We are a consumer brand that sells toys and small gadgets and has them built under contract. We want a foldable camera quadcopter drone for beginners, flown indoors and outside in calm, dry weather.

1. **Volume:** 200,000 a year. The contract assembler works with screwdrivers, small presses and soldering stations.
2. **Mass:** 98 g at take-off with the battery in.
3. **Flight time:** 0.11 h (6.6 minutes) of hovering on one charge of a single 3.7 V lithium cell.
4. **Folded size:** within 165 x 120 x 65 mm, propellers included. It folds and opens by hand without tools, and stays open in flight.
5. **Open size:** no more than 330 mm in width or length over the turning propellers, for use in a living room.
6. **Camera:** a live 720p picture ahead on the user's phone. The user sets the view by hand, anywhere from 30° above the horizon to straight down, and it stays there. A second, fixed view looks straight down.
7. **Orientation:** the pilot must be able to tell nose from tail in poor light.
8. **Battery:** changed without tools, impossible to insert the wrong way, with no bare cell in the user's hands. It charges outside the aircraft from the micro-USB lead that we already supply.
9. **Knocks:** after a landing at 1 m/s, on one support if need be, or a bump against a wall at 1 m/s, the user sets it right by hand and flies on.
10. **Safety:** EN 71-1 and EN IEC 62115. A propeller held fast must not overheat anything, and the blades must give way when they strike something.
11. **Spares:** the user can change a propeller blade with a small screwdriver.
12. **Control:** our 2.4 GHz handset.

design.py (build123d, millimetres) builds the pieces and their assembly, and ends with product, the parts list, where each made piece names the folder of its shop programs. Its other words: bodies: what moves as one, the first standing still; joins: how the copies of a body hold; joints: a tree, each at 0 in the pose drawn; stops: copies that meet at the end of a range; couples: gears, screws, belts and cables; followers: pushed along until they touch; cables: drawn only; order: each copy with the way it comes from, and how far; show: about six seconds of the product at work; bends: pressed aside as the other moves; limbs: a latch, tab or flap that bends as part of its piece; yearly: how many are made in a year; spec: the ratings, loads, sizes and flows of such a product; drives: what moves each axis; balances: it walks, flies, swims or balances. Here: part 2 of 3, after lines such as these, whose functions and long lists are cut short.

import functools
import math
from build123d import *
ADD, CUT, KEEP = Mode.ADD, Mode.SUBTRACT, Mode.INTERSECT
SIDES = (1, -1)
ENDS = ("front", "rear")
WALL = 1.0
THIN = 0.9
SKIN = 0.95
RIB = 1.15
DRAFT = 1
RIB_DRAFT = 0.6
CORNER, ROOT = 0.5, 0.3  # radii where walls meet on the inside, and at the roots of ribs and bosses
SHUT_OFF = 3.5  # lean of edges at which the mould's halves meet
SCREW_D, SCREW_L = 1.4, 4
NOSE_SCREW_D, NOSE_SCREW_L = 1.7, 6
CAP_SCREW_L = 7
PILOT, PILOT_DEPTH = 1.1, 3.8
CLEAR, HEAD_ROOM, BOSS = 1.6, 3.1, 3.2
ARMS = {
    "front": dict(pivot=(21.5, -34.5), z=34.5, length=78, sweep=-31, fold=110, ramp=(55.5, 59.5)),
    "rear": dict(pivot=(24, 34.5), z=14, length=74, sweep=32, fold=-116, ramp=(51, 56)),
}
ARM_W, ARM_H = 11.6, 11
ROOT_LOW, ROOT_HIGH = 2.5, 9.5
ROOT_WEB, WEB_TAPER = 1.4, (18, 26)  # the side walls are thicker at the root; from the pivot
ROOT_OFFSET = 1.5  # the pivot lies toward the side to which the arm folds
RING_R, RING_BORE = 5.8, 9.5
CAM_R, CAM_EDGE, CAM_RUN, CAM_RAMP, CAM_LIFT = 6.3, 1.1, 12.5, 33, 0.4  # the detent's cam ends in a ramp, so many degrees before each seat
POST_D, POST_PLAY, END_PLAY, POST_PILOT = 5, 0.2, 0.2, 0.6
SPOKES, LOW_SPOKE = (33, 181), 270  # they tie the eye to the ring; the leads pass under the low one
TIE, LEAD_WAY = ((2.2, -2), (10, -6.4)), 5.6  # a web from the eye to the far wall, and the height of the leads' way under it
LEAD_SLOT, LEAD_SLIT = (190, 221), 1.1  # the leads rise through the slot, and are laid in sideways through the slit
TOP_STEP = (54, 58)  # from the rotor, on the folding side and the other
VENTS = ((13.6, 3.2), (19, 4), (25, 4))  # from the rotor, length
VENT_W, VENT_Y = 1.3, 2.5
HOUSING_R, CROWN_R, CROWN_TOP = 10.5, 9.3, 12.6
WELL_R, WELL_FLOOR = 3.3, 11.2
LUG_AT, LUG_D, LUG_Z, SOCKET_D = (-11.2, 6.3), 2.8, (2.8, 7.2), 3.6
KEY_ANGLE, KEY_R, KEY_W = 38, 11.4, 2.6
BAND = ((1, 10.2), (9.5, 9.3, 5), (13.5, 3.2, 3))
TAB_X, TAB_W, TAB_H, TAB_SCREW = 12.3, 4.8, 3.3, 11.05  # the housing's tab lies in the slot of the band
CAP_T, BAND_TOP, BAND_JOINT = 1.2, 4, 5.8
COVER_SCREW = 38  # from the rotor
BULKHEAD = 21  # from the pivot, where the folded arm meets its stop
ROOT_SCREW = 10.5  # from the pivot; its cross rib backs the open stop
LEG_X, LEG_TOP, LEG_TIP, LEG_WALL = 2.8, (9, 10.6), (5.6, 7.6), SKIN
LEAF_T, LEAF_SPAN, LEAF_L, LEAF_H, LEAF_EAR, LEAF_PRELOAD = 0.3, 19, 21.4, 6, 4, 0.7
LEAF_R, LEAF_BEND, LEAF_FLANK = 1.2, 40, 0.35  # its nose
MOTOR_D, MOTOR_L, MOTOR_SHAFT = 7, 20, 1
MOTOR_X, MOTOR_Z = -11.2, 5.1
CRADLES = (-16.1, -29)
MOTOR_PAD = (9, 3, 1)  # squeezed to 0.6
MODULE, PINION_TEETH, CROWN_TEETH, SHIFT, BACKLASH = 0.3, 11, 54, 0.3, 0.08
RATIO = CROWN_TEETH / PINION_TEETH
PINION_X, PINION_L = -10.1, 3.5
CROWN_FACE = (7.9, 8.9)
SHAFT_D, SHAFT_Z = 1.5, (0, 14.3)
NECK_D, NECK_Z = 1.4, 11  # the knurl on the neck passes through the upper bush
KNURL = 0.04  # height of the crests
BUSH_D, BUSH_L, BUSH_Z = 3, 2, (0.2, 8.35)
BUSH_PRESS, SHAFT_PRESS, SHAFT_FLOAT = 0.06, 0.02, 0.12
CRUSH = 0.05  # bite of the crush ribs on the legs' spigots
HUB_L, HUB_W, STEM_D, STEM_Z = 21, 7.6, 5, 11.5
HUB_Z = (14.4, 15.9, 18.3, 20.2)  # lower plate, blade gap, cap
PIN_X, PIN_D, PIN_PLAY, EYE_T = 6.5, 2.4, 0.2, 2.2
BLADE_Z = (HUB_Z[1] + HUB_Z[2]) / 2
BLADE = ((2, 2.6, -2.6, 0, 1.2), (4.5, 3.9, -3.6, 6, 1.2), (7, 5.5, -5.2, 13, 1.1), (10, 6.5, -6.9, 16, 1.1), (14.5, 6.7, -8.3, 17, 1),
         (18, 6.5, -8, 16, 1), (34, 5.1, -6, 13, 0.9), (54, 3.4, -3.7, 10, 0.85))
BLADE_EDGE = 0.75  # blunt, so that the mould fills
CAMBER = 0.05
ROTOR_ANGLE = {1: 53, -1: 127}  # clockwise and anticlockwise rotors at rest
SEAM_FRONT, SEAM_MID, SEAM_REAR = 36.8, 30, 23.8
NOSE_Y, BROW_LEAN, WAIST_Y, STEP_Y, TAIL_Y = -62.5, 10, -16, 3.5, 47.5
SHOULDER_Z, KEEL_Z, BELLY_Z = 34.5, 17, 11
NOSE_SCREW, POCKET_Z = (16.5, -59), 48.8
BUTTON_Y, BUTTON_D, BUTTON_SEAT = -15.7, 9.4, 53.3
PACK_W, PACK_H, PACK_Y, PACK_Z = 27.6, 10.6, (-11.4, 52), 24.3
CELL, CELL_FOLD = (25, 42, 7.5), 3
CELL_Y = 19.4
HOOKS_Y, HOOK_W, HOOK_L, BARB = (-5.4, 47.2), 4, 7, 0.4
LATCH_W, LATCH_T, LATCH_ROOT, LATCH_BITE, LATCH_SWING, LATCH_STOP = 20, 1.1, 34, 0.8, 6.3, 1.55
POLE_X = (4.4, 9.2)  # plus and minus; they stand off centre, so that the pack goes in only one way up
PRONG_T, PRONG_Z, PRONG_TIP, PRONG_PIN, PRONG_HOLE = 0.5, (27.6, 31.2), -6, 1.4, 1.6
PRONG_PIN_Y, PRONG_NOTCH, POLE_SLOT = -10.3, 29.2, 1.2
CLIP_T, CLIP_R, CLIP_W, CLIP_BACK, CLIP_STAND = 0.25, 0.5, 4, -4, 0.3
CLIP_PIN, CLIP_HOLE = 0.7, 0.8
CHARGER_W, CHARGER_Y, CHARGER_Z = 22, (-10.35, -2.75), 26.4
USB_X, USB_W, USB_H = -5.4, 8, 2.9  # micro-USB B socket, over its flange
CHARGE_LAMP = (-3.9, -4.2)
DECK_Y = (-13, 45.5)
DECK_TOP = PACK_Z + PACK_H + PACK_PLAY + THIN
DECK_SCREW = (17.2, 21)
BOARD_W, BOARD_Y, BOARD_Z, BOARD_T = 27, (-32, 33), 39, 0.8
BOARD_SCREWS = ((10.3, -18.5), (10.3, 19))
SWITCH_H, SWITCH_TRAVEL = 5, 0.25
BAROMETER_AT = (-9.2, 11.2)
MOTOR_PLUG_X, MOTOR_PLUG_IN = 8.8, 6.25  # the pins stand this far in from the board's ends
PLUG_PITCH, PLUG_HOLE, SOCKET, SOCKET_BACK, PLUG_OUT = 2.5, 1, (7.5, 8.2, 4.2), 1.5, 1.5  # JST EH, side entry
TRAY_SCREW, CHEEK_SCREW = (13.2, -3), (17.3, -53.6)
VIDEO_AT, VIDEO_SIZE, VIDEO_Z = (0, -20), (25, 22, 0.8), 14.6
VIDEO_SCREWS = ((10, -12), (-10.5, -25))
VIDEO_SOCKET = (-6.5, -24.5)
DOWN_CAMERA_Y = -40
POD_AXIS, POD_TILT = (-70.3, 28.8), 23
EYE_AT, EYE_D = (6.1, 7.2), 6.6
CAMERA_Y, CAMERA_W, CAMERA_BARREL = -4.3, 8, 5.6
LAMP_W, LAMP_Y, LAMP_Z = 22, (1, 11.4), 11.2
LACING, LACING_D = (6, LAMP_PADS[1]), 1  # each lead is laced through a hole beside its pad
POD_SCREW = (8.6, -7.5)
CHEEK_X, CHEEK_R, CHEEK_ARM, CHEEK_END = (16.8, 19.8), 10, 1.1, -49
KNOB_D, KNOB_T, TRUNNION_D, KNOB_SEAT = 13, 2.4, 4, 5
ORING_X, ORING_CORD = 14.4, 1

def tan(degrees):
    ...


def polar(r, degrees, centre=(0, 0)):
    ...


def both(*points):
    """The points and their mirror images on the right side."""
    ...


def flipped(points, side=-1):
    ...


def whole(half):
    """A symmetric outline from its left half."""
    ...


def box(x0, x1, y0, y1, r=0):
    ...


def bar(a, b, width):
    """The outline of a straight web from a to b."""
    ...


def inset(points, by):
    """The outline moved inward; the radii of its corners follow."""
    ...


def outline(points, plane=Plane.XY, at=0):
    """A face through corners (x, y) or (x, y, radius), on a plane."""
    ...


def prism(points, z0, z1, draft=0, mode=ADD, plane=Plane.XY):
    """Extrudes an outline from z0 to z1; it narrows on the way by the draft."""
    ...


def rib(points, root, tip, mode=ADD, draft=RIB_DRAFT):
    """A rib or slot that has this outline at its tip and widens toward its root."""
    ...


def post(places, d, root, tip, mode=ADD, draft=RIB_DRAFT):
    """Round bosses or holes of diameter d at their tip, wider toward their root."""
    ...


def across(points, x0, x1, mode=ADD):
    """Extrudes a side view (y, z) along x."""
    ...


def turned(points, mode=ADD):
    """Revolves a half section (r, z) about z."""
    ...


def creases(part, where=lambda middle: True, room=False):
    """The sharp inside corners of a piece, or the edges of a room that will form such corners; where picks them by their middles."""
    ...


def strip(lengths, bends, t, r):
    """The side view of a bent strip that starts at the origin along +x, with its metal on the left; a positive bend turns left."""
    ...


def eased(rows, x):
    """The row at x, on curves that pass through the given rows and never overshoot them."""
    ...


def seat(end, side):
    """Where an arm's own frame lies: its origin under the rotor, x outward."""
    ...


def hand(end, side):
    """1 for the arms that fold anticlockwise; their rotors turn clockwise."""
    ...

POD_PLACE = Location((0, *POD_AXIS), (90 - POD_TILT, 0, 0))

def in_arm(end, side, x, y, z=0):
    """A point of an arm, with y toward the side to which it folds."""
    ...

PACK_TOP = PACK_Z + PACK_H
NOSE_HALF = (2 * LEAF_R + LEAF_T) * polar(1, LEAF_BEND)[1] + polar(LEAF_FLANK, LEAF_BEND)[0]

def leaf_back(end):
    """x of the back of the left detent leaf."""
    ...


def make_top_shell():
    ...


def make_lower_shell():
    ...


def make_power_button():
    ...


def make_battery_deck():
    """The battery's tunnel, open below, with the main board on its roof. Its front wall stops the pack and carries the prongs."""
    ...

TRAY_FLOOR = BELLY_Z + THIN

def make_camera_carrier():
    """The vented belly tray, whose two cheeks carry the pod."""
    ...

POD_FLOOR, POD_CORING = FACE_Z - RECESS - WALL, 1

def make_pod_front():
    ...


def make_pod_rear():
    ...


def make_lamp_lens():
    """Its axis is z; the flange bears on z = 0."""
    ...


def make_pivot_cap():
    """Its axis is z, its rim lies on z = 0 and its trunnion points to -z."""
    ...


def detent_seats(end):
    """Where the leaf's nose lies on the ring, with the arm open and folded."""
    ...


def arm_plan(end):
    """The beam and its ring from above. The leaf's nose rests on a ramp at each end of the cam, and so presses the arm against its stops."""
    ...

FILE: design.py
def underside(end, lift=0.0):
    """The arm's lower edge in the side view (x, z), from the housing to the ring."""
    a, b = ARMS[end]["ramp"]
    return [(-a + lift * 0.7, lift), (-b + lift * 0.7, ROOT_LOW + lift)]


def step_cutter(drop, shift):
    """Takes the top of the beam down to the root, along a slanted ramp."""
    a, b = TOP_STEP
    slant = math.degrees(math.atan2(b - a, ARM_W))
    side_view = [(1.2, ARM_H + 1 - drop), (-1.8, ROOT_HIGH - drop), (-45, ROOT_HIGH - drop), (-45, ARM_H + 1 - drop)]
    return Solid.extrude(outline(side_view, Plane.XZ, -25), (0, -50, 0)).moved(Location((-(a + b) / 2 + shift, 0, 0), (0, 0, -slant)))


def arm_screws(end):
    """x of the cover's screws and the height of the cover there."""
    return [(-COVER_SCREW, 0), (-ARMS[end]["length"] + ROOT_SCREW, ROOT_LOW)]


LUGS = [(LUG_AT[0], s * LUG_AT[1]) for s in SIDES]
SCREW_SEAT = 1.3  # depth of the pockets for the screw heads


def key_plan(side, gap=0.0):
    """One of the two keys on the housing that clock the gear cap."""
    half, angle = KEY_W / 2 + gap, side * KEY_ANGLE
    return [(*polar(y, angle + 90, polar(x, angle)), 0.3) for x, y, _ in box(HOUSING_R - 0.8, KEY_R + gap, -half, half)]


def band_plan(end):
    """The thin ends of the band, from above."""
    (x0, y0), (x1, y1) = BAND[0], BAND[1][:2]
    y = y0 + (y1 - y0) * (end - x0) / (x1 - x0)
    return [(x0, -y0), (end, -y), (end, y), (x0, y0)]


def tab_plan(gap=0.0):
    return box(HOUSING_R - 0.8, TAB_X + gap, -TAB_W / 2 - gap, TAB_W / 2 + gap, 0.3)


def channel(end):
    """The inside of the beam from above."""
    root, half = -ARMS[end]["length"], ARM_W / 2
    side = [(-5, half - THIN), (root + WEB_TAPER[1], half - THIN), (root + WEB_TAPER[0], half - ROOT_WEB), (root + 1.6, half - ROOT_WEB)]
    return [*side, *[(x, -y) for x, y in side[::-1]]]


# ten flats that the bush crushes
BUSH_SEAT = [polar((BUSH_D - BUSH_PRESS) / 2 / math.cos(math.radians(18)), 36 * k) for k in range(10)]


EYE_OUTSIDE = POST_D + POST_PLAY + 2 * THIN


def lead_slit(end):
    ring, angle = (-ARMS[end]["length"], ROOT_OFFSET), detent_seats(end)[0] + 4.5
    return bar(polar(RING_BORE / 2 - 0.5, angle, ring), polar(CAM_R, angle, ring), LEAD_SLIT)


def motor_bed(x0, x1, d):
    with Locations(Location(((x0 + x1) / 2, 0, MOTOR_Z), (0, 90, 0))):
        Cylinder(d / 2, abs(x1 - x0), mode=CUT)


@functools.cache
def arm(end):
    """An arm that folds toward +y: a channel, open below, from the gear housing to the ring."""
    length = ARMS[end]["length"]
    ring, half = (-length, ROOT_OFFSET), ARM_W / 2
    inner, ceiling = HOUSING_R - THIN, ARM_H - THIN
    with BuildPart() as beam:
        prism(arm_plan(end), 0, ARM_H, DRAFT)
        for side in SIDES:  # soft top edges
            y = half - ARM_H * tan(DRAFT)
            edge = [(y + 0.5, ARM_H + 0.5), (y - 1, ARM_H + 0.5), (y - 1, ARM_H + 0.03), (y + 0.03, ARM_H + 0.03, 0.8), (y + 0.05, ARM_H - 1.1), (y + 0.5, ARM_H - 1.1)]
            across(flipped(edge, side), -TOP_STEP[1] - 3, 0, CUT)
        add(step_cutter(0, 0), mode=CUT)
    with BuildPart() as room:
        prism(channel(end), -0.5, ceiling, DRAFT)
        post([ring], RING_BORE, -0.5, ROOT_HIGH - THIN, ADD, DRAFT)
        add(step_cutter(THIN, 1.8), mode=CUT)
        turned([(0, -0.5), (inner + 0.02, -0.5), (inner - 0.2, ceiling), (CROWN_R - THIN - 0.1, ceiling), (CROWN_R - THIN - 0.2, CROWN_TOP - THIN, CORNER),
                (WELL_R + THIN + 0.1, CROWN_TOP - THIN, CORNER), (WELL_R + THIN, ceiling), (BUSH_D / 2 + WALL + 0.05, ceiling),
                (BUSH_D / 2 + WALL, BUSH_Z[1] + 0.15), (0, BUSH_Z[1] + 0.15)])
        post([ring], EYE_OUTSIDE, ARM_H, -1, CUT)
        for angle, low in (*((a, -1) for a in (*SPOKES, detent_seats(end)[1])), (LOW_SPOKE, LEAD_WAY)):
            rib(bar(polar(3, angle, ring), polar(7, angle, ring), ROOT_WEB), ARM_H, low, CUT)
        (x0, y0), (x1, y1) = ((ring[0] + x, ring[1] + y) for x, y in TIE)
        rib(bar((x0, y0), (x1, y1), ROOT_WEB), ARM_H, LEAD_WAY, CUT)
        rib(bar((x0, y0), ((3 * x0 + 2 * x1) / 5, (3 * y0 + 2 * y1) / 5), ROOT_WEB - 0.2), ARM_H, ROOT_LOW + 1.4, CUT)
        rib(box(-length + ROOT_SCREW - THIN / 2, -length + ROOT_SCREW + THIN / 2, -half, half), ARM_H, LEAD_WAY + 0.6, CUT)
        for x in (*CRADLES, MOTOR_X + 0.5):
            rib(box(x - THIN / 2, x + THIN / 2, -half, half), ARM_H, MOTOR_Z, CUT)
        rib(box(MOTOR_X - MOTOR_L - 1.05, MOTOR_X - MOTOR_L - 0.1, -half, half), ARM_H, MOTOR_Z + 2, CUT)
        rib(box(-length + BULKHEAD - 0.6, -length + BULKHEAD + 0.6, -half, half), ARM_H, MOTOR_Z + 1.2, CUT)
        for x, z in arm_screws(end):
            post([(x, 0)], BOSS, ARM_H, z + SCREW_SEAT + WALL, CUT)
        fillet([edge for edge in creases(room.part, room=True) if edge.bounding_box().max.Z > ROOT_HIGH - THIN - 0.1], CORNER)
    with BuildPart() as part:
        add(beam.part)
        turned([(0, 0), (HOUSING_R, 0), (HOUSING_R - 0.2, ARM_H + 0.3, 0.6), (CROWN_R + 0.05, ARM_H + 0.3, ROOT), (CROWN_R, CROWN_TOP, 0.8),
                (WELL_R + 0.1, CROWN_TOP), (WELL_R, WELL_FLOOR, ROOT), (0, WELL_FLOOR)])
        with Locations(*LUGS):
            add(Solid.revolve(outline([(0, LUG_Z[0]), (LUG_D / 2, LUG_Z[0]), (LUG_D / 2 - 0.06, LUG_Z[1], 0.5), (0, LUG_Z[1])], Plane.XZ), 360, Axis.Z))
        for side in SIDES:
            prism(key_plan(side), 0, LUG_Z[1] - 0.6, RIB_DRAFT)
        prism(tab_plan(), 0, TAB_H, RIB_DRAFT)
        prism(band_plan(BAND_JOINT - 0.1), 0, BAND_TOP, RIB_DRAFT)  # the band runs out on the housing
        add(room.part, mode=CUT)
        low = underside(end)
        prism([(low[0][0] + 1, -1), (low[0][0], 0), low[1], (-length - 15, ROOT_LOW), (-length - 15, -1)], -15, 15, 0, CUT, Plane.XZ)
        post(LUGS, SOCKET_D + 0.15, -0.5, LUG_Z[0], CUT)
        post(LUGS, PILOT, LUG_Z[0] - 0.1, LUG_Z[0] + PILOT_DEPTH - 0.2, CUT, 0)
        for x, z in arm_screws(end):
            post([(x, 0)], PILOT, z + 1, z + SCREW_SEAT + WALL + PILOT_DEPTH - 0.2, CUT, 0)
        post([ring], POST_D + POST_PLAY, 0, ARM_H, CUT)
        post([(TAB_SCREW, 0)], PILOT, -0.1, TAB_H + 0.1, CUT, 0)
        prism(BUSH_SEAT, BUSH_Z[1], BUSH_Z[1] + BUSH_L, 0, CUT)
        post([(0, 0)], SHAFT_D + 0.5, BUSH_Z[1], CROWN_TOP, CUT, 0)
        motor_bed(MOTOR_X - MOTOR_L - 0.02, MOTOR_X - 0.02, MOTOR_D)
        motor_bed(MOTOR_X - 0.1, MOTOR_X + 1.2, 4)
        with BuildSketch(Plane.XY.offset(ROOT_HIGH - 2)) as slot:
            with Locations(ring):
                Circle(RING_BORE / 2 - 0.02)
                Circle(EYE_OUTSIDE / 2 + 0.13, mode=CUT)
            add(outline([ring, *(polar(12, a, ring) for a in LEAD_SLOT)]), mode=KEEP)
        extrude(slot.sketch, 3, mode=CUT)
        rib(lead_slit(end), 0, ARM_H, CUT)
        with BuildSketch(Plane.XY.offset(ceiling - 0.1)) as vents:
            for x, long in VENTS:
                with Locations(*[(-x, s * VENT_Y) for s in SIDES]):
                    SlotOverall(long, VENT_W)
        extrude(vents.sketch, 1.5, mode=CUT)
    return part.part


def other_hand(shape):
    with BuildPart() as part:
        add(shape.mirror(Plane.XZ))
    return part.part


def make_front_left_arm():
    return arm("front")


def make_front_right_arm():
    return other_hand(arm("front"))


def make_rear_right_arm():
    return arm("rear")


def make_rear_left_arm():
    return other_hand(arm("rear"))


def arm_cover(end):
    """Closes the channel from below; its foam pad presses the motor up into the arm's cradles."""
    half, tip, root = ARM_W / 2 - THIN - 0.2, LUG_AT[0] - SOCKET_D / 2 - 0.2, -ARMS[end]["length"] + RING_R
    with BuildPart() as cover:
        prism([(tip, 0), *underside(end), (root, ROOT_LOW), (root, ROOT_LOW + 1.25), underside(end, 1.25)[1], underside(end, WALL)[0], (tip, WALL)], -half - 1, half + 1, 0, ADD, Plane.XZ)
        prism(inset(channel(end), 0.2), -1, ARM_H, 0, KEEP)
        for x in CRADLES:
            rib(box(x - WALL / 2, x + WALL / 2, -half + 0.3, half - 0.3), WALL - 0.1, MOTOR_Z - 1.2)
        motor_bed(MOTOR_X - MOTOR_L, MOTOR_X, MOTOR_D + 0.1)
        for x, z in arm_screws(end):
            post([(x, 0)], HEAD_ROOM + 2 * WALL, z + 0.5, z + SCREW_SEAT + WALL)
            post([(x, 0)], HEAD_ROOM, z - 0.1, z + SCREW_SEAT, CUT)
            post([(x, 0)], CLEAR, z, z + SCREW_SEAT + WALL + 0.1, CUT, 0)
        for side in SIDES:  # vents, under the motor and behind it
            for x0, x1 in ((CRADLES[1] + 1.5, CRADLES[0] - 1.5), (-COVER_SCREW + 3, CRADLES[1] - 1.5), (underside(end)[0][0] + 1, -COVER_SCREW - 3)):
                prism(box(x0, x1, side * VENT_Y - 0.95, side * VENT_Y + 0.95, 0.9), -0.1, WALL + 0.1, 0, CUT)
    return cover.part


def make_front_arm_cover():
    return arm_cover("front")


def make_rear_arm_cover():
    return arm_cover("rear")


def make_motor_pad():
    with BuildPart() as pad:
        Box(*MOTOR_PAD, align=(Align.CENTER, Align.CENTER, Align.MIN))
    return pad.part


def leg_section(size):
    return box(LEG_X - size[0] / 2, LEG_X + size[0] / 2, -size[1] / 2, size[1] / 2, size[0] / 2 - 1)


LEG_LEAN = math.degrees(math.atan((LEG_TOP[0] - LEG_TIP[0]) / 2 / (ARMS["front"]["z"] - CAP_T)))


def gear_cap(leg):
    """Closes the gear housing and carries the lower bush. Two screws hold it at the arm, a third at the tab."""
    band = [*BAND, *[(p[0], -p[1], *p[2:]) for p in BAND[::-1]]]
    floor = WALL - CAP_T
    with BuildPart() as cap:
        prism(band, -CAP_T, BAND_TOP, RIB_DRAFT)
        post([(0, 0)], 2 * HOUSING_R + 0.1, BAND_TOP + 0.1, 0, CUT)
        rib(box(0, BAND_JOINT, -12, 12), BAND_TOP + 0.1, 0, CUT)
        for side in SIDES:
            rib(key_plan(side, 0.08), BAND_TOP + 0.1, 0, CUT)
        rib(tab_plan(0.08), BAND_TOP + 0.1, 0, CUT)
        turned([(0, -CAP_T), (HOUSING_R, -CAP_T, 0.5), (HOUSING_R, 0), (HOUSING_R - THIN - 0.1, 0), (HOUSING_R - THIN - 0.12, 0.9), (HOUSING_R - THIN - 0.4, 1.2),
                (HOUSING_R - THIN - WALL - 0.15, 1.2), (HOUSING_R - THIN - WALL - 0.2, floor), (BUSH_D / 2 + WALL + 0.05, floor),
                (BUSH_D / 2 + WALL, BUSH_Z[0] + BUSH_L - 0.15), (0, BUSH_Z[0] + BUSH_L - 0.15)])
        for angle in range(0, 360, 90):  # the lip centres the cap at four places
            prism(bar(polar(6.5, angle), polar(HOUSING_R - THIN, angle), 8), 0, 1.3, 0, CUT)
        for angle in (45, 135):  # they stiffen the floor under the lower bush
            rib(bar(polar(HOUSING_R - 1.7, angle), polar(HOUSING_R - 1.7, angle + 180), WALL), floor - 0.1, 1.1)
        prism(box(LUG_AT[0] - 4, -HOUSING_R + 2.5, -ARM_W / 2, ARM_W / 2, 0.8), -CAP_T, 0)
        post(LUGS, SOCKET_D, -CAP_T, LUG_Z[0])
        post(LUGS, CLEAR, -CAP_T - 0.1, LUG_Z[0] + 0.1, CUT, 0)
        post([(TAB_SCREW, 0)], CLEAR, -CAP_T - 0.1, 0.1, CUT, 0)
        prism(BUSH_SEAT, BUSH_Z[0], BUSH_Z[0] + BUSH_L, 0, CUT)
        post([(0, 0)], SHAFT_D + 0.5, BUSH_Z[0] + 0.1, -CAP_T + WALL, CUT, 0)
        if leg:  # spigot for the leg
            spigot = inset(leg_section(LEG_TOP), LEG_WALL + 0.12)
            prism(spigot, -CAP_T, -CAP_T - 3.5, LEG_LEAN)
            x, y = (size / 2 - LEG_WALL + CRUSH for size in LEG_TOP)
            for crest in (box(LEG_X - x, LEG_X + x, -0.3, 0.3), box(LEG_X - 0.3, LEG_X + 0.3, -y, y)):  # crush ribs on its four sides
                prism(crest, -CAP_T, -CAP_T - 3, LEG_LEAN)
            rib(inset(spigot, WALL + 0.25), -CAP_T - 3.6, -CAP_T, CUT)
    return cap.part


def make_front_gear_cap():
    return gear_cap(True)


def make_rear_gear_cap():
    return gear_cap(False)


def make_leg():
    floor = -ARMS["front"]["z"]
    with BuildPart() as leg:
        prism(leg_section(LEG_TOP), -CAP_T, floor, LEG_LEAN)
        fillet(leg.faces().sort_by(Axis.Z)[0].edges(), 1.5)
        prism(inset(leg_section(LEG_TOP), LEG_WALL), -CAP_T, floor + 1.5, LEG_LEAN, CUT)
    return leg.part


def leaf_outline(more=0.0):
    """Its ears lie in the slots, and its shoulders between the ribs take the push of the ramps."""
    ear, shoulder = (LEAF_L + more) / 2, (LEAF_SPAN + more) / 2 - 0.15
    return whole([(ear, 0, 0.4), (ear, -LEAF_EAR, 0.4), (shoulder, -LEAF_EAR, 0.3), (shoulder, -LEAF_H, 0.4)])


LEAF_FLAT = LEAF_L / 2 - NOSE_HALF
LEAF = ((LEAF_FLAT, LEAF_FLANK, LEAF_FLANK, LEAF_FLAT), (LEAF_BEND, -2 * LEAF_BEND, LEAF_BEND), LEAF_T, LEAF_R)


def make_detent_leaf():
    """Its nose bears on a ramp with 8 N and holds the arm against its stop with 35 mN m; folding takes 80 mN m.
    Fitted, it bows by its preload; drawn unbowed"""
    with BuildPart() as leaf:
        extrude(Plane.XZ.offset(-1) * strip(*LEAF).moved(Location((-LEAF_L / 2, 0))), LEAF_H + 2, dir=(0, -1, 0))
        prism(leaf_outline(), -1, 3, 0, KEEP)
    return leaf.part


# ---------------------------------------------------------------- drive

PINION_R = MODULE * PINION_TEETH / 2
PINION_BASE = PINION_R * math.cos(math.radians(20))
PINION_TIP, PINION_ROOT = PINION_R + MODULE * (0.8 + SHIFT), PINION_R - MODULE * (1.25 - SHIFT)


def involute(angle):
    return math.tan(angle) - angle


def pinion_half_tooth(r):
    """Half the angle of a pinion tooth at radius r, in radians."""
    at_pitch = (math.pi / 2 + 2 * SHIFT * tan(20)) / PINION_TEETH
    return at_pitch + involute(math.radians(20)) - involute(math.acos(min(PINION_BASE / r, 1)))


def make_pinion():
    radii = (PINION_BASE, (PINION_BASE + PINION_TIP) / 2, PINION_TIP)
    edges = []
    for k in range(PINION_TEETH):
        mid, foot = 180 + 360 * k / PINION_TEETH, math.degrees(pinion_half_tooth(PINION_BASE))
        rise, fall = ([polar(r, mid + s * math.degrees(pinion_half_tooth(r))) for r in radii] for s in (-1, 1))
        roots = [polar(PINION_ROOT, mid + a) for a in (-foot, foot, 360 / PINION_TEETH - foot)]
        edges += [Edge.make_line(roots[0], rise[0]), Edge.make_three_point_arc(*rise), Edge.make_line(rise[-1], fall[-1]),
                  Edge.make_three_point_arc(*fall[::-1]), Edge.make_line(fall[0], roots[1]), Edge.make_line(roots[1], roots[2])]
    with BuildPart() as pinion:
        extrude(Face(Wire(edges)), PINION_L, dir=(0, 0, 1))
        post([(0, 0)], MOTOR_SHAFT - SHAFT_PRESS, -0.1, PINION_L + 0.1, CUT, 0)
    return pinion.part


CROWN_TIP = MOTOR_Z + PINION_ROOT + 0.25 * MODULE
CROWN_ROOT = MOTOR_Z + PINION_TIP + 0.25 * MODULE


def crown_tooth(r):
    """The section of a face gear tooth at radius r: the rack that the pinion rolls on there."""
    rolling = r / RATIO
    slope = math.tan(math.acos(PINION_BASE / rolling))
    half = math.pi * r / CROWN_TEETH - rolling * pinion_half_tooth(rolling) - BACKLASH / 2
    tip, root = (min(max(half + (z - MOTOR_Z - rolling) * slope, 0.05), 0.38) for z in (CROWN_TIP, CROWN_ROOT + 0.02))
    return outline([(-tip, CROWN_TIP), (tip, CROWN_TIP), (root, CROWN_ROOT + 0.02), (-root, CROWN_ROOT + 0.02)], Plane.YZ, r)


def make_crown_gear():
    """Its hub rests on the lower bush, with the teeth at their deepest and still clear. The thrust lifts it against the upper bush."""
    low, top, web = BUSH_Z[0] + BUSH_L, BUSH_Z[1] - SHAFT_FLOAT, CROWN_ROOT + 0.85
    tooth = Solid.make_loft([crown_tooth(r).outer_wire() for r in CROWN_FACE], ruled=True)
    with BuildPart() as gear:
        turned([(SHAFT_D / 2 - SHAFT_PRESS / 2, low + 0.3), (SHAFT_D / 2 + 0.2, low), (1.75, low), (1.85, CROWN_ROOT - 0.4), (2.25, CROWN_ROOT), (CROWN_FACE[1] + 0.1, CROWN_ROOT),
                (CROWN_FACE[1] + 0.1, web), (1.7, web), (1.6, top), (SHAFT_D / 2 - SHAFT_PRESS / 2, top)])
        with PolarLocations(0, CROWN_TEETH, 180 / CROWN_TEETH):
            add(tooth)
        post([polar(5, 60 * k + 30) for k in range(6)], 3.6, web + 0.1, CROWN_ROOT - 0.1, CUT, 0)
    return gear.part


SHAFT = [(0, SHAFT_Z[0]), (SHAFT_D / 2 - 0.2, SHAFT_Z[0]), (SHAFT_D / 2, SHAFT_Z[0] + 0.2), (SHAFT_D / 2, NECK_Z), (NECK_D / 2, NECK_Z + 0.2),
         (NECK_D / 2, SHAFT_Z[1] - 0.1), (NECK_D / 2 - 0.1, SHAFT_Z[1]), (0, SHAFT_Z[1])]


def make_rotor_shaft():
    """Knurled under the gear and on the neck; the knurls' crests are left out"""
    with BuildPart() as shaft:
        turned(SHAFT)
    return shaft.part


def make_bush():
    with BuildPart() as bush:
        post([(0, 0)], BUSH_D, 0, BUSH_L, ADD, 0)
        chamfer(bush.edges().filter_by(GeomType.CIRCLE), 0.15)
        post([(0, 0)], SHAFT_D + 0.04, 0, BUSH_L, CUT, 0)
    return bush.part


def make_motor_can():
    with BuildPart() as can:
        post([(0, 0)], MOTOR_D, -MOTOR_L, 0, ADD, 0)
        fillet(can.edges().group_by(Axis.Z)[-1], 0.4)
        post([(0, 0)], 2.5, 0, 0.5, ADD, 0)
        post([(0, 0)], MOTOR_D - 1, -MOTOR_L, -MOTOR_L + 0.4, CUT, 0)
        post([(0, 0)], MOTOR_SHAFT + 0.06, 0.5, 2 - MOTOR_L, CUT, 0)
    return can.part


def make_motor_shaft():
    with BuildPart() as shaft:
        post([(0, 0)], MOTOR_SHAFT, 3 - MOTOR_L, 5, ADD, 0)
        chamfer(shaft.edges().group_by(Axis.Z)[-1], 0.1)
        prism([polar(MOTOR_SHAFT / 2 + (KNURL if k % 2 else -1.5 * KNURL), 15 * k) for k in range(24)], 1.5, 4.5)  # knurl
    return shaft.part


# ---------------------------------------------------------------- propellers

HUB_PLAN = box(-HUB_L / 2, HUB_L / 2, -HUB_W / 2, HUB_W / 2, HUB_W / 2 - 0.3)
HUB_SCREW_Z = HUB_Z[2] + THIN


def make_hub():
    with BuildPart() as hub:
        prism(HUB_PLAN, HUB_Z[1], HUB_Z[0], 2)
        fillet(hub.faces().sort_by(Axis.Z)[0].edges(), 0.5)
        post([(0, 0)], STEM_D - 0.4, HUB_Z[0] + 0.1, STEM_Z)
        post([(0, 0)], 4, HUB_Z[1] - 0.1, HUB_Z[2])
        post(both((PIN_X, 0)), PIN_D, HUB_Z[1] - 0.1, HUB_Z[2] + THIN - PIN_PLAY, ADD, 0)
        chamfer(hub.edges().group_by(Axis.Z)[-1], 0.25)
        turned([(0, STEM_Z), (NECK_D / 2 + 0.2, STEM_Z), (NECK_D / 2 - SHAFT_PRESS / 2, STEM_Z + 0.25), (NECK_D / 2 - SHAFT_PRESS / 2, SHAFT_Z[1]),
                (PILOT / 2, SHAFT_Z[1]), (PILOT / 2, HUB_Z[2]), (0, HUB_Z[2])], CUT)
    return hub.part


def make_hub_cap():
    with BuildPart() as cap:
        prism(HUB_PLAN, HUB_Z[2], HUB_Z[3], 2)
        fillet(cap.faces().sort_by(Axis.Z)[-1].edges(), 0.7)
        post([(0, 0)], HEAD_ROOM + 0.2, HUB_Z[3] + 0.1, HUB_SCREW_Z, CUT, 5)
        post([(0, 0)], CLEAR, HUB_Z[2], HUB_Z[3], CUT, 0)
        post(both((PIN_X, 0)), PIN_D + PIN_PLAY, HUB_Z[2], HUB_Z[2] + THIN, CUT, 0)
        post(both((PIN_X, 0)), 2.6, HUB_Z[3], HUB_Z[3] - 0.1, CUT, 0)
    return cap.part


BLADE_STATIONS = [BLADE[0][0] + (BLADE[-1][0] - BLADE[0][0]) * (k / 16) ** 1.5 for k in range(17)]


def camber_line(x, u):
    """y, z and thickness at the share u of the chord, from the trailing edge (-1) to the leading edge (1)."""
    _, lead, trail, pitch, thick = eased(BLADE, x)
    y = (lead + trail) / 2 + u * (lead - trail) / 2
    z = y * tan(pitch) + CAMBER * (lead - trail) * min(pitch / 10, 1) * (0.6 - u * u)
    return y, z, BLADE_EDGE + (thick - BLADE_EDGE) * (1 - u * u) * (1 + 0.4 * u)


def blade_section(x):
    line = [camber_line(x, k / 3 - 1) for k in range(7)]
    upper, lower = (Edge.make_spline([(x, y, z + s * t / 2) for y, z, t in line][::s], parameters=list(range(7))) for s in SIDES)
    return Face(Wire([upper, Edge.make_line(upper @ 1, lower @ 0), lower, Edge.make_line(lower @ 1, upper @ 0)]))


@functools.cache
def make_anticlockwise_blade():
    """Its pin stands on the origin, its tip points to +x and its leading edge to +y."""
    tip, lead, trail = BLADE[-1][:3]
    with BuildPart() as blade:
        loft([blade_section(x) for x in BLADE_STATIONS])
        for s, y in ((1, lead), (-1, trail)):  # round corners at the tip
            prism([(tip + 1, y + s), (tip - 2.5, y + s), (tip - 2.5, y + s * 0.35), (tip + 0.02, y - s * 0.1, 1.3), (tip + 0.02, y - s * 2), (tip + 1, y - s * 2)], -3, 3, 0, CUT)
        post([(0, 0)], HUB_W - 0.5, -EYE_T / 2, EYE_T / 2, ADD, 0)
        prism([(1, -2.9), (9.3, -1.7, 1.5), (9.3, 1.7, 1.5), (1, 2.9)], -EYE_T / 2 + 0.2, EYE_T / 2)  # the raised tongue
        post([(0, 0)], PIN_D + PIN_PLAY, -EYE_T, EYE_T, CUT, 0)
    return blade.part


def make_clockwise_blade():
    return other_hand(make_anticlockwise_blade())


# ---------------------------------------------------------------- battery

CASE = box(-PACK_W / 2, PACK_W / 2, *PACK_Y, 1.6)
CASE_TOP, CASE_FLOOR = PACK_TOP - SKIN, PACK_Z + THIN
LATCH_Y, LATCH_TIP = TAIL_Y - RIB - 0.1, PACK_Y[1] - THIN - 1.2
CHARGER_TOP = CHARGER_Z + BOARD_T
USB_NOTCH, USB_SILL = box(USB_X - USB_W / 2 - 0.2, USB_X + USB_W / 2 + 0.2, PACK_Y[0] - 1, PACK_Y[0] + 1.02), CHARGER_TOP - 0.45
CELL_TAPE, TAPE_T = box(-12, 12, CELL_Y - 17, LATCH_ROOT - 1, 1), 0.5
CELL_Z = CASE_FLOOR + TAPE_T
CELL_STOPS = (CELL_Y - CELL[1] / 2 + CELL_FOLD - 0.2 - THIN, CELL_Y + CELL[1] / 2 + 0.2)  # ribs at its shoulders and its end
LEDGES_X = (-CHARGER_W / 2 + 0.1, sum(POLE_X) / 2)
HOLDERS_X = (LEDGES_X[0] + 0.5, LEDGES_X[1])  # the lid's ribs over them
HOOK_X = PACK_W / 2 - THIN - 0.2
HOOK_Z = CASE_TOP - HOOK_L + 1.4  # the catching faces


def hook_windows(side, reach):
    return [Solid.extrude(outline(box(y - HOOK_W / 2 - 0.2, y + HOOK_W / 2 + 0.2, HOOK_Z - 1.7, HOOK_Z + 0.05), Plane.YZ, side * (HOOK_X - 0.5)), (side * reach, 0, 0)) for y in HOOKS_Y]


def pole_slots(reach):
    """The prongs reach the clips through these two slots, which have lead-ins."""
    sections = ((THIN + 0.25, 0), (0.45, 0), (0, 0.35), (-reach, 0.35))
    return [Solid.make_loft([outline(inset(box(x - POLE_SLOT / 2, x + POLE_SLOT / 2, PRONG_Z[0] - 0.3, PRONG_Z[1] + 0.4), -wider), Plane.XZ, -PACK_Y[0] - depth).outer_wire()
                             for depth, wider in sections], ruled=True) for x in POLE_X]

def make_battery_case():
    """The charge board lies on two ledges, between the front wall and a partition that takes the push of the plug."""
    half, tip, wall, under = LATCH_W / 2, LATCH_TIP, PACK_W / 2 - 0.5, CASE_FLOOR - LATCH_T
    with BuildPart() as case:
        prism(CASE, CASE_TOP, PACK_Z, RIB_DRAFT)
        fillet(case.faces().sort_by(Axis.Z)[0].edges(), THIN + CORNER)
        prism(inset(CASE, THIN), CASE_TOP, CASE_FLOOR, RIB_DRAFT, CUT)
        fillet(creases(case.part), CORNER)
        rib(box(-wall, wall, CHARGER_Y[1] + 0.1, CHARGER_Y[1] + 0.1 + THIN), CASE_FLOOR - 0.1, CHARGER_TOP + 0.2)
        for x in LEDGES_X:
            rib(box(x - THIN / 2, x + THIN / 2, PACK_Y[0] + 0.5, CHARGER_Y[1] + 0.5), CASE_FLOOR - 0.1, CHARGER_Z)
        for side in SIDES:
            rib(flipped(box(CHARGER_W / 2 + 0.1, wall, CHARGER_Y[0] + 0.9, CHARGER_Y[0] + 0.9 + THIN), side), CASE_FLOOR - 0.1, CHARGER_TOP + 0.2)
            for y in CELL_STOPS:
                rib(flipped(box(half + 1.2, wall, y, y + THIN), side), CASE_FLOOR - 0.1, CASE_TOP - 2)
        fillet(creases(case.part), ROOT)
        across([(LATCH_ROOT - 4, PACK_Z + 0.1), (LATCH_ROOT - 4, PACK_Z), (LATCH_ROOT - 2, under), (tip, under), (tip, PACK_Z + 0.1)], -half, half)
        prism([(half, LATCH_ROOT), (half + 1, LATCH_ROOT), (half + 1, tip + 1), (-half - 1, tip + 1), (-half - 1, LATCH_ROOT), (-half, LATCH_ROOT), (-half, tip), (half, tip)],
              under - 0.1, CASE_FLOOR + CORNER + 0.1, 0, CUT)
        across([(LATCH_Y - 3.5, PACK_Z), (LATCH_Y - 3.5, under), (LATCH_Y - 0.5, SEAM_REAR - LATCH_BITE), (LATCH_Y, SEAM_REAR - LATCH_BITE), (LATCH_Y, PACK_Z)], -half + 3, half - 3)
        rib(box(-half / 2, half / 2, tip - 1.6, tip - 0.2, 0.5), PACK_Z + 0.1, PACK_Z - 3)  # thumb tab
        for side in SIDES:
            add(hook_windows(side, 3), mode=CUT)
        rib(USB_NOTCH, CASE_TOP + 0.1, USB_SILL, CUT, SHUT_OFF)
        add(pole_slots(1), mode=CUT)
    return case.part


def hook_taper(y, side, x, low):
    """A hook's side view, from x outward."""
    top, half = CASE_TOP + 0.1, HOOK_W / 2
    narrow = half - (top - low) * tan(SHUT_OFF)
    return Solid.extrude(outline([(y - half, top), (y - narrow, low), (y + narrow, low), (y + half, top)], Plane.YZ, side * x), (side * 40, 0, 0))


def make_battery_lid():
    root = CASE_TOP + 0.1
    with BuildPart() as lid:
        prism(CASE, CASE_TOP, PACK_TOP, 2)
        rib(box(USB_X - USB_W / 2, USB_X + USB_W / 2, PACK_Y[0] + 0.1, PACK_Y[0] + 0.1 + RIB), root, CHARGER_TOP + USB_H)  # closes the notch over the socket
        for x, first in zip(HOLDERS_X, (CHARGER_Y[1] - 2.2, CHARGER_Y[0] + 0.4)):  # they hold the board down, and one parts the poles
            rib(box(x - RIB / 2, x + RIB / 2, first, CLIP_BACK - 0.4 if x > 0 else CHARGER_Y[1] - 0.1), root, CHARGER_TOP + 0.05)
        for y in CELL_STOPS:
            rib(box(-5, 5, y + (THIN - RIB) / 2, y + (THIN + RIB) / 2), root, CASE_TOP - 2.5)
        post([(0, LATCH_TIP - 1.4)], 2, root, CASE_FLOOR + LATCH_STOP)  # the latch's stop
        post([CHARGE_LAMP], 1.2, CASE_TOP - 0.1, PACK_TOP + 0.1, CUT, 0)
        for side in SIDES:
            for y in HOOKS_Y:
                prism(flipped(box(HOOK_X, PACK_W, y - HOOK_W / 2 - 0.1, y + HOOK_W / 2 + 0.1), side), CASE_TOP - 0.1, PACK_TOP + 0.1, 0, CUT)
                hook = [(HOOK_X - WALL - 0.1, CASE_TOP), (HOOK_X, CASE_TOP), (HOOK_X + 0.06, HOOK_Z), (HOOK_X + 0.15 + BARB, HOOK_Z), (HOOK_X + 0.15 + BARB, HOOK_Z - 0.3),
                        (HOOK_X - 0.1, CASE_TOP - HOOK_L), (HOOK_X - WALL + 0.05, CASE_TOP - HOOK_L)]
                add(Solid.extrude(outline(flipped(hook, side), Plane.XZ, -y - HOOK_W), (0, -2 * HOOK_W, 0)) & hook_taper(y, side, 0, CASE_TOP - HOOK_L - 1))
    return lid.part


def make_cell():
    """A pouch cell; its protection board is folded in under the tape at the -y end."""
    w, l, t = CELL
    with BuildPart() as cell:
        prism(box(-w / 2, w / 2, -l / 2 + CELL_FOLD, l / 2), 0, t)
        fillet(cell.edges().filter_by(Axis.Y), 1.5)
        prism(box(-w / 2 + 2, w / 2 - 2, -l / 2, -l / 2 + CELL_FOLD), 1, t - 2)
    return cell.part


def make_cell_tape():
    with BuildPart() as tape:
        prism(CELL_TAPE, 0, TAPE_T)
    return tape.part


# Flare, jaw, back, jaw, flare. Each jaw stands 0.2 into the prong and presses on it with 2.5 N
CLIP_FLARE, CLIP_JAW, CLIP_FLAT, CLIP_CLOSE, CLIP_OPEN = 0.9, 4.2, 1.2, 14, 50
CLIP = ((CLIP_FLARE, CLIP_JAW, CLIP_FLAT, CLIP_JAW, CLIP_FLARE), (-CLIP_OPEN, 90 + CLIP_CLOSE, 90 + CLIP_CLOSE, -CLIP_OPEN), CLIP_T, CLIP_R)
CLIP_TAIL = CLIP_STAND + BOARD_T + 0.5
CLIP_FOOT = whole([(CLIP_FLAT / 2, 0), (CLIP_FLAT / 2, -CLIP_STAND), (CLIP_PIN / 2, -CLIP_STAND), (CLIP_PIN / 2, -CLIP_TAIL, 0.15)])
CLIP_PINS = [(x, CLIP_BACK - CLIP_T / 2) for x in POLE_X]


def make_pack_clip():
    """Its back lies on y = 0 and its jaws point to +y; the foot is soldered into the charge board."""
    section = strip(*CLIP).rotate(Axis.Z, CLIP_OPEN - 90 - CLIP_CLOSE)
    corner = section.bounding_box()
    with BuildPart() as clip:
        extrude(section.moved(Location((-corner.center().X, -corner.min.Y))), CLIP_W, dir=(0, 0, 1))
        prism(CLIP_FOOT, 0, -CLIP_T, 0, ADD, Plane.XZ)
    return clip.part


PRONG_HEEL, PRONG_STEM, DECK_WALL = DECK_Y[0] - 1.5, DECK_Y[0] + 1, (DECK_Y[0] - 0.1, DECK_Y[0] + RIB + 0.2)
PRONG = [(PRONG_HEEL, PRONG_Z[0], 0.3), (DECK_WALL[0], PRONG_Z[0], 0.4), (DECK_WALL[0], PRONG_NOTCH, 0.25), (DECK_WALL[1], PRONG_NOTCH, 0.25), (DECK_WALL[1], PRONG_Z[0], 0.4),
         (PRONG_TIP, PRONG_Z[0], 1.2), (PRONG_TIP, PRONG_Z[1], 1.2), (PRONG_STEM, PRONG_Z[1], 0.25), (PRONG_STEM, DECK_TOP - 0.4, 0.5), (PRONG_PIN_Y + 1.3, BOARD_Z - 1.5, 0.5),
         (PRONG_PIN_Y + 1.3, BOARD_Z), (PRONG_PIN_Y + PRONG_PIN / 2, BOARD_Z), (PRONG_PIN_Y + PRONG_PIN / 2, BOARD_Z + 2, 0.5), (PRONG_PIN_Y - PRONG_PIN / 2, BOARD_Z + 2, 0.5),
         (PRONG_PIN_Y - PRONG_PIN / 2, BOARD_Z), (PRONG_PIN_Y - 1.8, BOARD_Z, 0.5), (PRONG_HEEL, DECK_TOP + 0.8, 1)]


def make_battery_prong():
    """In the side view. It is soldered into the main board; its notch straddles the deck's front wall, which takes the push and pull of the pack."""
    with BuildPart() as prong:
        prism(PRONG, 0, PRONG_T)
    return prong.part


# ---------------------------------------------------------------- boards and bought units

MOTOR_SOCKETS = [(side * MOTOR_PLUG_X, y) for y in (BOARD_Y[0] + MOTOR_PLUG_IN, BOARD_Y[1] - MOTOR_PLUG_IN) for side in SIDES]


def make_main_board():
    with BuildPart() as board:
        prism(box(-BOARD_W / 2, BOARD_W / 2, *BOARD_Y, 1.5), 0, BOARD_T)
        post(both(*BOARD_SCREWS), CLEAR + 0.1, 0, BOARD_T, CUT, 0)
        post([(x, PRONG_PIN_Y) for x in POLE_X], PRONG_HOLE, 0, BOARD_T, CUT, 0)
        post([(x + s * PLUG_PITCH / 2, y) for x, y in MOTOR_SOCKETS for s in SIDES], PLUG_HOLE, 0, BOARD_T, CUT, 0)
    return board.part


def make_charge_board():
    with BuildPart() as board:
        prism(box(-CHARGER_W / 2, CHARGER_W / 2, *CHARGER_Y, 0.5), 0, BOARD_T)
        post(CLIP_PINS, CLIP_HOLE, 0, BOARD_T, CUT, 0)
    return board.part


PLUG_W, PLUG_SEAT, PLUG_CATCH, PLUG_END = SOCKET[0] - 1.2, 1.7, 5.4, SOCKET[1] - SOCKET_BACK + PLUG_OUT


def make_motor_socket():
    """Its pins stand on y = 0 and its mouth points to +y; the contacts inside are left out"""
    w, l, h = SOCKET
    with BuildPart() as socket:
        prism(box(-w / 2, w / 2, -SOCKET_BACK, l - SOCKET_BACK), 0, h)
        prism(box(-PLUG_W / 2 - 0.02, PLUG_W / 2 + 0.02, PLUG_SEAT, l), 0.4, h - 0.48, 0, CUT)
        prism(box(-0.7, 0.7, PLUG_SEAT, l), 1, h + 1, 0, CUT)  # keyway
        prism(box(-w, w, PLUG_CATCH - 1.3, PLUG_CATCH + 0.05), 1.4, 2.8, 0, CUT)  # windows for the plug's catches
        post(both((PLUG_PITCH / 2, 0)), 0.7, 0, -2, ADD, 0)
    return socket.part


def make_motor_plug():
    w, _, h = SOCKET
    with BuildPart() as plug:
        prism(box(-PLUG_W / 2, PLUG_W / 2, PLUG_SEAT, PLUG_END, 0.3), 0.4, h - 0.5)
        prism(box(-0.6, 0.6, PLUG_SEAT + 1, PLUG_END), 1, h)  # key
        prism(whole([(PLUG_W / 2, PLUG_CATCH - 1.2), (PLUG_W / 2 + 0.25, PLUG_CATCH - 0.25), (PLUG_W / 2, PLUG_CATCH)]), 1.5, 2.7)  # catches
        prism(box(-w / 2 + 0.25, w / 2 - 0.25, PLUG_END - 1, PLUG_END), 0.4, h)
    return plug.part


def make_lamp_board():
    with BuildPart() as board:
        prism(box(-LAMP_W / 2, LAMP_W / 2, *LAMP_Y, 1), 0, BOARD_T)
        post([(0, EYE_AT[1])], CLEAR + 0.1, 0, BOARD_T, CUT, 0)
        post(both(LACING), LACING_D, 0, BOARD_T, CUT, 0)
    return board.part


VIDEO_SOCKET_H = 1.8


def make_video_module():
    w, l, t = VIDEO_SIZE
    with BuildPart() as module:
        prism(box(-w / 2, w / 2, -l / 2, l / 2, 1), 0, t)
        prism(box(-4, 4, -3, 5), t, t + 1)  # processor
        for x in (-5, 5):
            prism(box(x - 3.5, x + 3.5, -l / 2, -l / 2 + 3), t, t + 1.2)  # ribbon sockets
        x, y = VIDEO_SOCKET[0] - VIDEO_AT[0], VIDEO_SOCKET[1] - VIDEO_AT[1]
        prism(box(x - 1.4, x + 1.4, y - 2.5, y + 2.5), t, t + VIDEO_SOCKET_H)  # supply and control socket
        post([(x - VIDEO_AT[0], y - VIDEO_AT[1]) for x, y in VIDEO_SCREWS], CLEAR + 0.1, 0, t, CUT, 0)
    return module.part


CAMERA_DEEP = 3.4


def make_camera():
    """It looks along +z; the holder's face lies on z = 0."""
    with BuildPart() as camera:
        prism(box(-CAMERA_W / 2, CAMERA_W / 2, -CAMERA_W / 2, CAMERA_W / 2, 0.4), -CAMERA_DEEP, 0)
        turned([(0, 0), (CAMERA_BARREL / 2, 0), (CAMERA_BARREL / 2, 1), (1.9, 1), (1.2, 0.5), (0.6, 0.8, 1), (0, 0.8)])
    return camera.part


def make_camera_tape():
    """A frame round the lens; it holds the camera in its nest."""
    half = CAMERA_W / 2 - 0.1
    with BuildPart() as tape:
        prism(box(-half, half, -half, half, CORNER), 0, TAPE_T)
        post([(0, 0)], CAMERA_BARREL + 0.3, -0.1, TAPE_T + 0.1, CUT, 0)
    return tape.part


def make_switch_body():
    with BuildPart() as body:
        prism(box(-3, 3, -3, 3), 0, 3.5)
        post([(0, 0)], 3.7, 3.6, 2.2, CUT, 0)
        for x, y in both((3.7, 2.25), (3.7, -2.25)):
            prism(box(x - 0.8, x + 0.8, y - 0.35, y + 0.35), 0, 0.3)
    return body.part


def make_switch_plunger():
    with BuildPart() as plunger:
        post([(0, 0)], 3.5, 2.2 + SWITCH_TRAVEL, SWITCH_H, ADD, 0)
        chamfer(plunger.edges().group_by(Axis.Z)[-1], 0.15)
    return plunger.part


def make_barometer_foam():
    with BuildPart() as foam:
        prism(box(-3, 3, -3, 3, 0.5), 0, 3)
    return foam.part


def make_friction_ring():
    with BuildPart() as ring:
        Torus((TRUNNION_D + ORING_CORD) / 2, ORING_CORD / 2)
    return ring.part


def screw(d, length):
    """A cross-recessed pan-head screw for plastics."""
    head, high = 0.95 * d, 0.82 * d
    with BuildPart() as part:
        turned([(0, high), (0.7 * head, high), (head, 0.5 * high, 0.3 * d), (head, 0), (d / 2, 0), (d / 2, 0.8 * d - length), (0.15, -length), (0, -length)])
        for w, l in ((0.12 * d, 0.55 * d), (0.55 * d, 0.12 * d)):
            prism(box(-w, w, -l, l), high + 0.1, 0.3 * high, 0, CUT)
    return part.part


def make_screw():
    return screw(SCREW_D, SCREW_L)


def make_cap_screw():
    return screw(SCREW_D, CAP_SCREW_L)


def make_nose_screw():
    return screw(NOSE_SCREW_D, NOSE_SCREW_L)


# ---------------------------------------------------------------- where everything lies

CORNERS = [(end, side) for end in ENDS for side in SIDES]
NAMES = [f"{end} {'left' if side > 0 else 'right'}" for end, side in CORNERS]
SEATS = [seat(*corner) for corner in CORNERS]
HANDS = [hand(*corner) for corner in CORNERS]
ROTORS = [Location(place.position, (0, 0, ROTOR_ANGLE[h])) for place, h in zip(SEATS, HANDS)]
PINS = [[rotor * Location((0, 0, 0), (0, 0, a)) * Location((PIN_X, 0, BLADE_Z)) for a in (0, 180)] for rotor in ROTORS]
BOARD_TOP = BOARD_Z + BOARD_T
PLUGS = [Location((x, y, BOARD_TOP), (0, 0, 180 if y < 0 else 0)) for x, y in MOTOR_SOCKETS]
UPWARD = (180, 0, 0)


def on_axis(x):
    return Location((x, 0, MOTOR_Z), (0, 90, 0))


def leaf_place(end, side):
    arm = ARMS[end]
    return Location(Plane((side * leaf_back(end), arm["pivot"][1], arm["z"] + ROOT_HIGH), (0, side, 0), (side, 0, 0)))


def from_below(x, y, z):
    return Location((x, y, z), UPWARD)


SCREWS = {
    **{name: [SEATS[k] * from_below(x, 0, z + SCREW_SEAT) for x, z in arm_screws(CORNERS[k][0])] for k, name in enumerate(NAMES)},
    "tabs": [place * from_below(TAB_SCREW, 0, -CAP_T) for place in SEATS],
    "hubs": [rotor * Location((0, 0, HUB_SCREW_Z)) for rotor in ROTORS],
    "posts": [from_below(x, y, arm["z"] + ROOT_HIGH + END_PLAY + POST_PILOT - WALL) for arm in ARMS.values() for x, y in both(arm["pivot"])],
    "deck": [Location((x, y, PACK_Z - 0.05 + WALL)) for x, y in both(DECK_SCREW)],
    "board": [Location((x, y, BOARD_TOP)) for x, y in both(*BOARD_SCREWS)],
    "tray": [from_below(x, y, KEEL_Z - WALL) for x, y in both(TRAY_SCREW)],
    "cheeks": [Location((x, y, SHOULDER_Z + RIB)) for x, y in both(CHEEK_SCREW)],
    "video": [Location((x, y, VIDEO_Z + VIDEO_SIZE[2])) for x, y in VIDEO_SCREWS],
    "lamp": [POD_PLACE * from_below(0, EYE_AT[1], LAMP_Z - BOARD_T)],
    "pod": [POD_PLACE * from_below(x, y, -0.8 - WALL) for x, y in both(POD_SCREW)],
}
SCREW_PLACES = [place for places in SCREWS.values() for place in places]


def screws(group):
    return [f"Screw-{k}" for k, name in enumerate((name for name, places in SCREWS.items() for _ in places), 1) if name == group]


if __name__ == "__main__":
    can, spindle, pinion, gear, shaft, bush = make_motor_can(), make_motor_shaft(), make_pinion(), make_crown_gear(), make_rotor_shaft(), make_bush()
    hub, hub_cap, blade_cw, blade_acw = make_hub(), make_hub_cap(), make_clockwise_blade(), make_anticlockwise_blade()
    front_cover, rear_cover, front_cap, rear_cap = make_front_arm_cover(), make_rear_arm_cover(), make_front_gear_cap(), make_rear_gear_cap()
    leg, leaf, lens, knob, ring, camera = make_leg(), make_detent_leaf(), make_lamp_lens(), make_pivot_cap(), make_friction_ring(), make_camera()
    camera_tape = make_camera_tape()
    clip, prong, socket, plug, pad = make_pack_clip(), make_battery_prong(), make_motor_socket(), make_motor_plug(), make_motor_pad()
    small_screw, cap_screw, nose_screw = make_screw(), make_cap_screw(), make_nose_screw()
    assembly = Compound(children=[
        Location() * make_lower_shell(),  # Lower shell-1
        Location() * make_top_shell(),  # Top shell-1
        Location() * make_power_button(),  # Power button-1
        Location() * make_battery_deck(),  # Battery deck-1
        Location() * make_camera_carrier(),  # Camera carrier-1
        *[Location((s * (CHEEK_X[1] - 0.05), *POD_AXIS), (0, s * 90, 0)) * knob for s in SIDES],  # Pivot cap
        POD_PLACE * make_pod_front(),  # Pod front-1
        POD_PLACE * make_pod_rear(),  # Pod rear-1
        *[POD_PLACE * Location((x, y, POD_FLOOR)) * lens for x, y in both(EYE_AT)],  # Lamp lens
        POD_PLACE * Location((0, 0, LAMP_Z - BOARD_T)) * make_lamp_board(),  # Lamp board-1
        POD_PLACE * Location((0, CAMERA_Y, POD_FLOOR - TAPE_T)) * camera,  # Camera-1
        from_below(0, DOWN_CAMERA_Y, TRAY_FLOOR + TAPE_T) * camera,  # Camera-2
        POD_PLACE * Location((0, CAMERA_Y, POD_FLOOR - TAPE_T)) * camera_tape,  # Camera tape-1
        Location((0, DOWN_CAMERA_Y, TRAY_FLOOR)) * camera_tape,  # Camera tape-2
        *[POD_PLACE * Location((s * ORING_X, 0, 0), (0, 90, 0)) * ring for s in SIDES],  # Friction ring
        Location((*VIDEO_AT, VIDEO_Z)) * make_video_module(),  # Video module-1
        Location((0, 0, BOARD_Z)) * make_main_board(),  # Main board-1
        Location((0, BUTTON_Y, BOARD_TOP)) * make_switch_body(),  # Power switch-1
        Location((0, BUTTON_Y, BOARD_TOP)) * make_switch_plunger(),  # Switch plunger-1
        Location((*BAROMETER_AT, BOARD_TOP)) * make_barometer_foam(),  # Barometer foam-1
        *[Location(Plane.YZ.offset(x - PRONG_T / 2)) * prong for x in POLE_X],  # Battery prong
        *[place * socket for place in PLUGS],  # Motor socket
        *[place * plug for place in PLUGS],  # Motor plug
        SEATS[0] * make_front_left_arm(),  # Front left arm-1
        SEATS[1] * make_front_right_arm(),  # Front right arm-1
        SEATS[2] * make_rear_left_arm(),  # Rear left arm-1
        SEATS[3] * make_rear_right_arm(),  # Rear right arm-1
        *[place * front_cover for place in SEATS[:2]],  # Front arm cover
        *[place * rear_cover for place in SEATS[2:]],  # Rear arm cover
        *[place * Location((sum(CRADLES) / 2, 0, WALL)) * pad for place in SEATS],  # Motor pad
        *[place * front_cap for place in SEATS[:2]],  # Front gear cap
        *[place * rear_cap for place in SEATS[2:]],  # Rear gear cap
        *[place * leg for place in SEATS[:2]],  # Leg
        *[leaf_place(*corner) * leaf for corner in CORNERS],  # Detent leaf
        *[place * on_axis(MOTOR_X) * can for place in SEATS],  # Motor
        *[place * on_axis(MOTOR_X) * spindle for place in SEATS],  # Motor shaft
        *[place * on_axis(PINION_X) * pinion for place in SEATS],  # Pinion
        *[place * gear for place in SEATS],  # Crown gear
        *[place * shaft for place in SEATS],  # Rotor shaft
        *[place * Location((0, 0, z)) * bush for place in SEATS for z in BUSH_Z],  # Bush
        *[place * hub for place in ROTORS],  # Propeller hub
        *[place * hub_cap for place in ROTORS],  # Hub cap
        *[place * blade_cw for place in PINS[0] + PINS[3]],  # Clockwise blade
        *[place * blade_acw for place in PINS[1] + PINS[2]],  # Anticlockwise blade
        Location() * make_battery_case(),  # Battery case-1
        Location() * make_battery_lid(),  # Battery lid-1
        Location((0, 0, CASE_FLOOR)) * make_cell_tape(),  # Cell tape-1
        Location((0, CELL_Y, CELL_Z)) * make_cell(),  # Battery cell-1
        Location((0, 0, CHARGER_Z)) * make_charge_board(),  # Charge board-1
        *[Location((x, CLIP_BACK, CHARGER_TOP + CLIP_STAND), (0, 0, 180)) * clip for x in POLE_X],  # Pack clip
        *[place * small_screw for place in SCREW_PLACES],  # Screw
        *[place * from_below(x, y, -CAP_T) * cap_screw for place in SEATS for x, y in LUGS],  # Gear cap screw
        *[Location((x, y, POCKET_Z)) * nose_screw for x, y in both(NOSE_SCREW)],  # Nose screw
    ])


# ---------------------------------------------------------------- the product

GREY, BLACK = "#b3b7be plastic", "#26262a plastic"
# A motor turns the same way as its rotor, seen from the ends of their shafts: clockwise ones go front left and rear right.
MOTOR = "coreless motor 7 x 20, knurled shaft 1, 3.7 V, 60000 rpm, leads 155; half of them clockwise (red and blue leads), half anticlockwise (white and black)"
SWITCH = "tactile switch 6 x 6 x 5, surface mount, 3.5 N"
UP, DOWN, AFT = [0, 0, 1], [0, 0, -1], [0, 1, 0]
SIGHT = [0, -math.cos(math.radians(POD_TILT)), math.sin(math.radians(POD_TILT))]
BEHIND = [-v for v in SIGHT]
ARM_COPIES = [f"{name.capitalize()} arm-1" for name in NAMES]
COVERS = [f"{end.capitalize()} arm cover-{1 + (side < 0)}" for end, side in CORNERS]
CAPS = [f"{end.capitalize()} gear cap-{1 + (side < 0)}" for end, side in CORNERS]
BLADES = [[f"{kind} blade-{n}" for n in numbers] for kind, numbers in
          (("Clockwise", (1, 2)), ("Anticlockwise", (1, 2)), ("Anticlockwise", (3, 4)), ("Clockwise", (3, 4)))]
STOW = 15  # folded blades point this far away from the body


def made(name, material, finish, **more):
    return name, {"folder": name.lower().replace(" ", "_"), "material": material, "finish": finish, **more}


def stowed(k):
    """The rotor across its arm, with both blades laid back along it."""
    end, side = CORNERS[k]
    heading = ARMS[end]["sweep"] if side > 0 else 180 - ARMS[end]["sweep"]
    turn = (heading + 90 + HANDS[k] * STOW - ROTOR_ANGLE[HANDS[k]] + 90) % 180 - 90
    first = -HANDS[k] * math.copysign(90, math.sin(math.radians(ROTOR_ANGLE[HANDS[k]] + turn - heading)))
    return {f"{NAMES[k]} rotor": -HANDS[k] * turn, f"{NAMES[k]} blade 1": first, f"{NAMES[k]} blade 2": -first}


def folded(*corners):
    return {f"{NAMES[k]} fold": abs(ARMS[CORNERS[k][0]]["fold"]) for k in corners}


def along(k):
    return list(in_arm(*CORNERS[k], 1, 0) - SEATS[k].position)


def cable(d, finish, *legs):
    """legs: (body, points); the cable runs smoothly through all the points."""
    points = [(body, Vector(p)) for body, some in legs for p in some]
    steps = [(b[1] - a[1]).normalized() for a, b in zip(points, points[1:])]
    ways = [(a + b).normalized() for a, b in zip(steps[:1] + steps, steps + steps[-1:])]
    return {"d": d, "finish": finish, "through": [[body, list(p), list(way)] for (body, p), way in zip(points, ways)]}
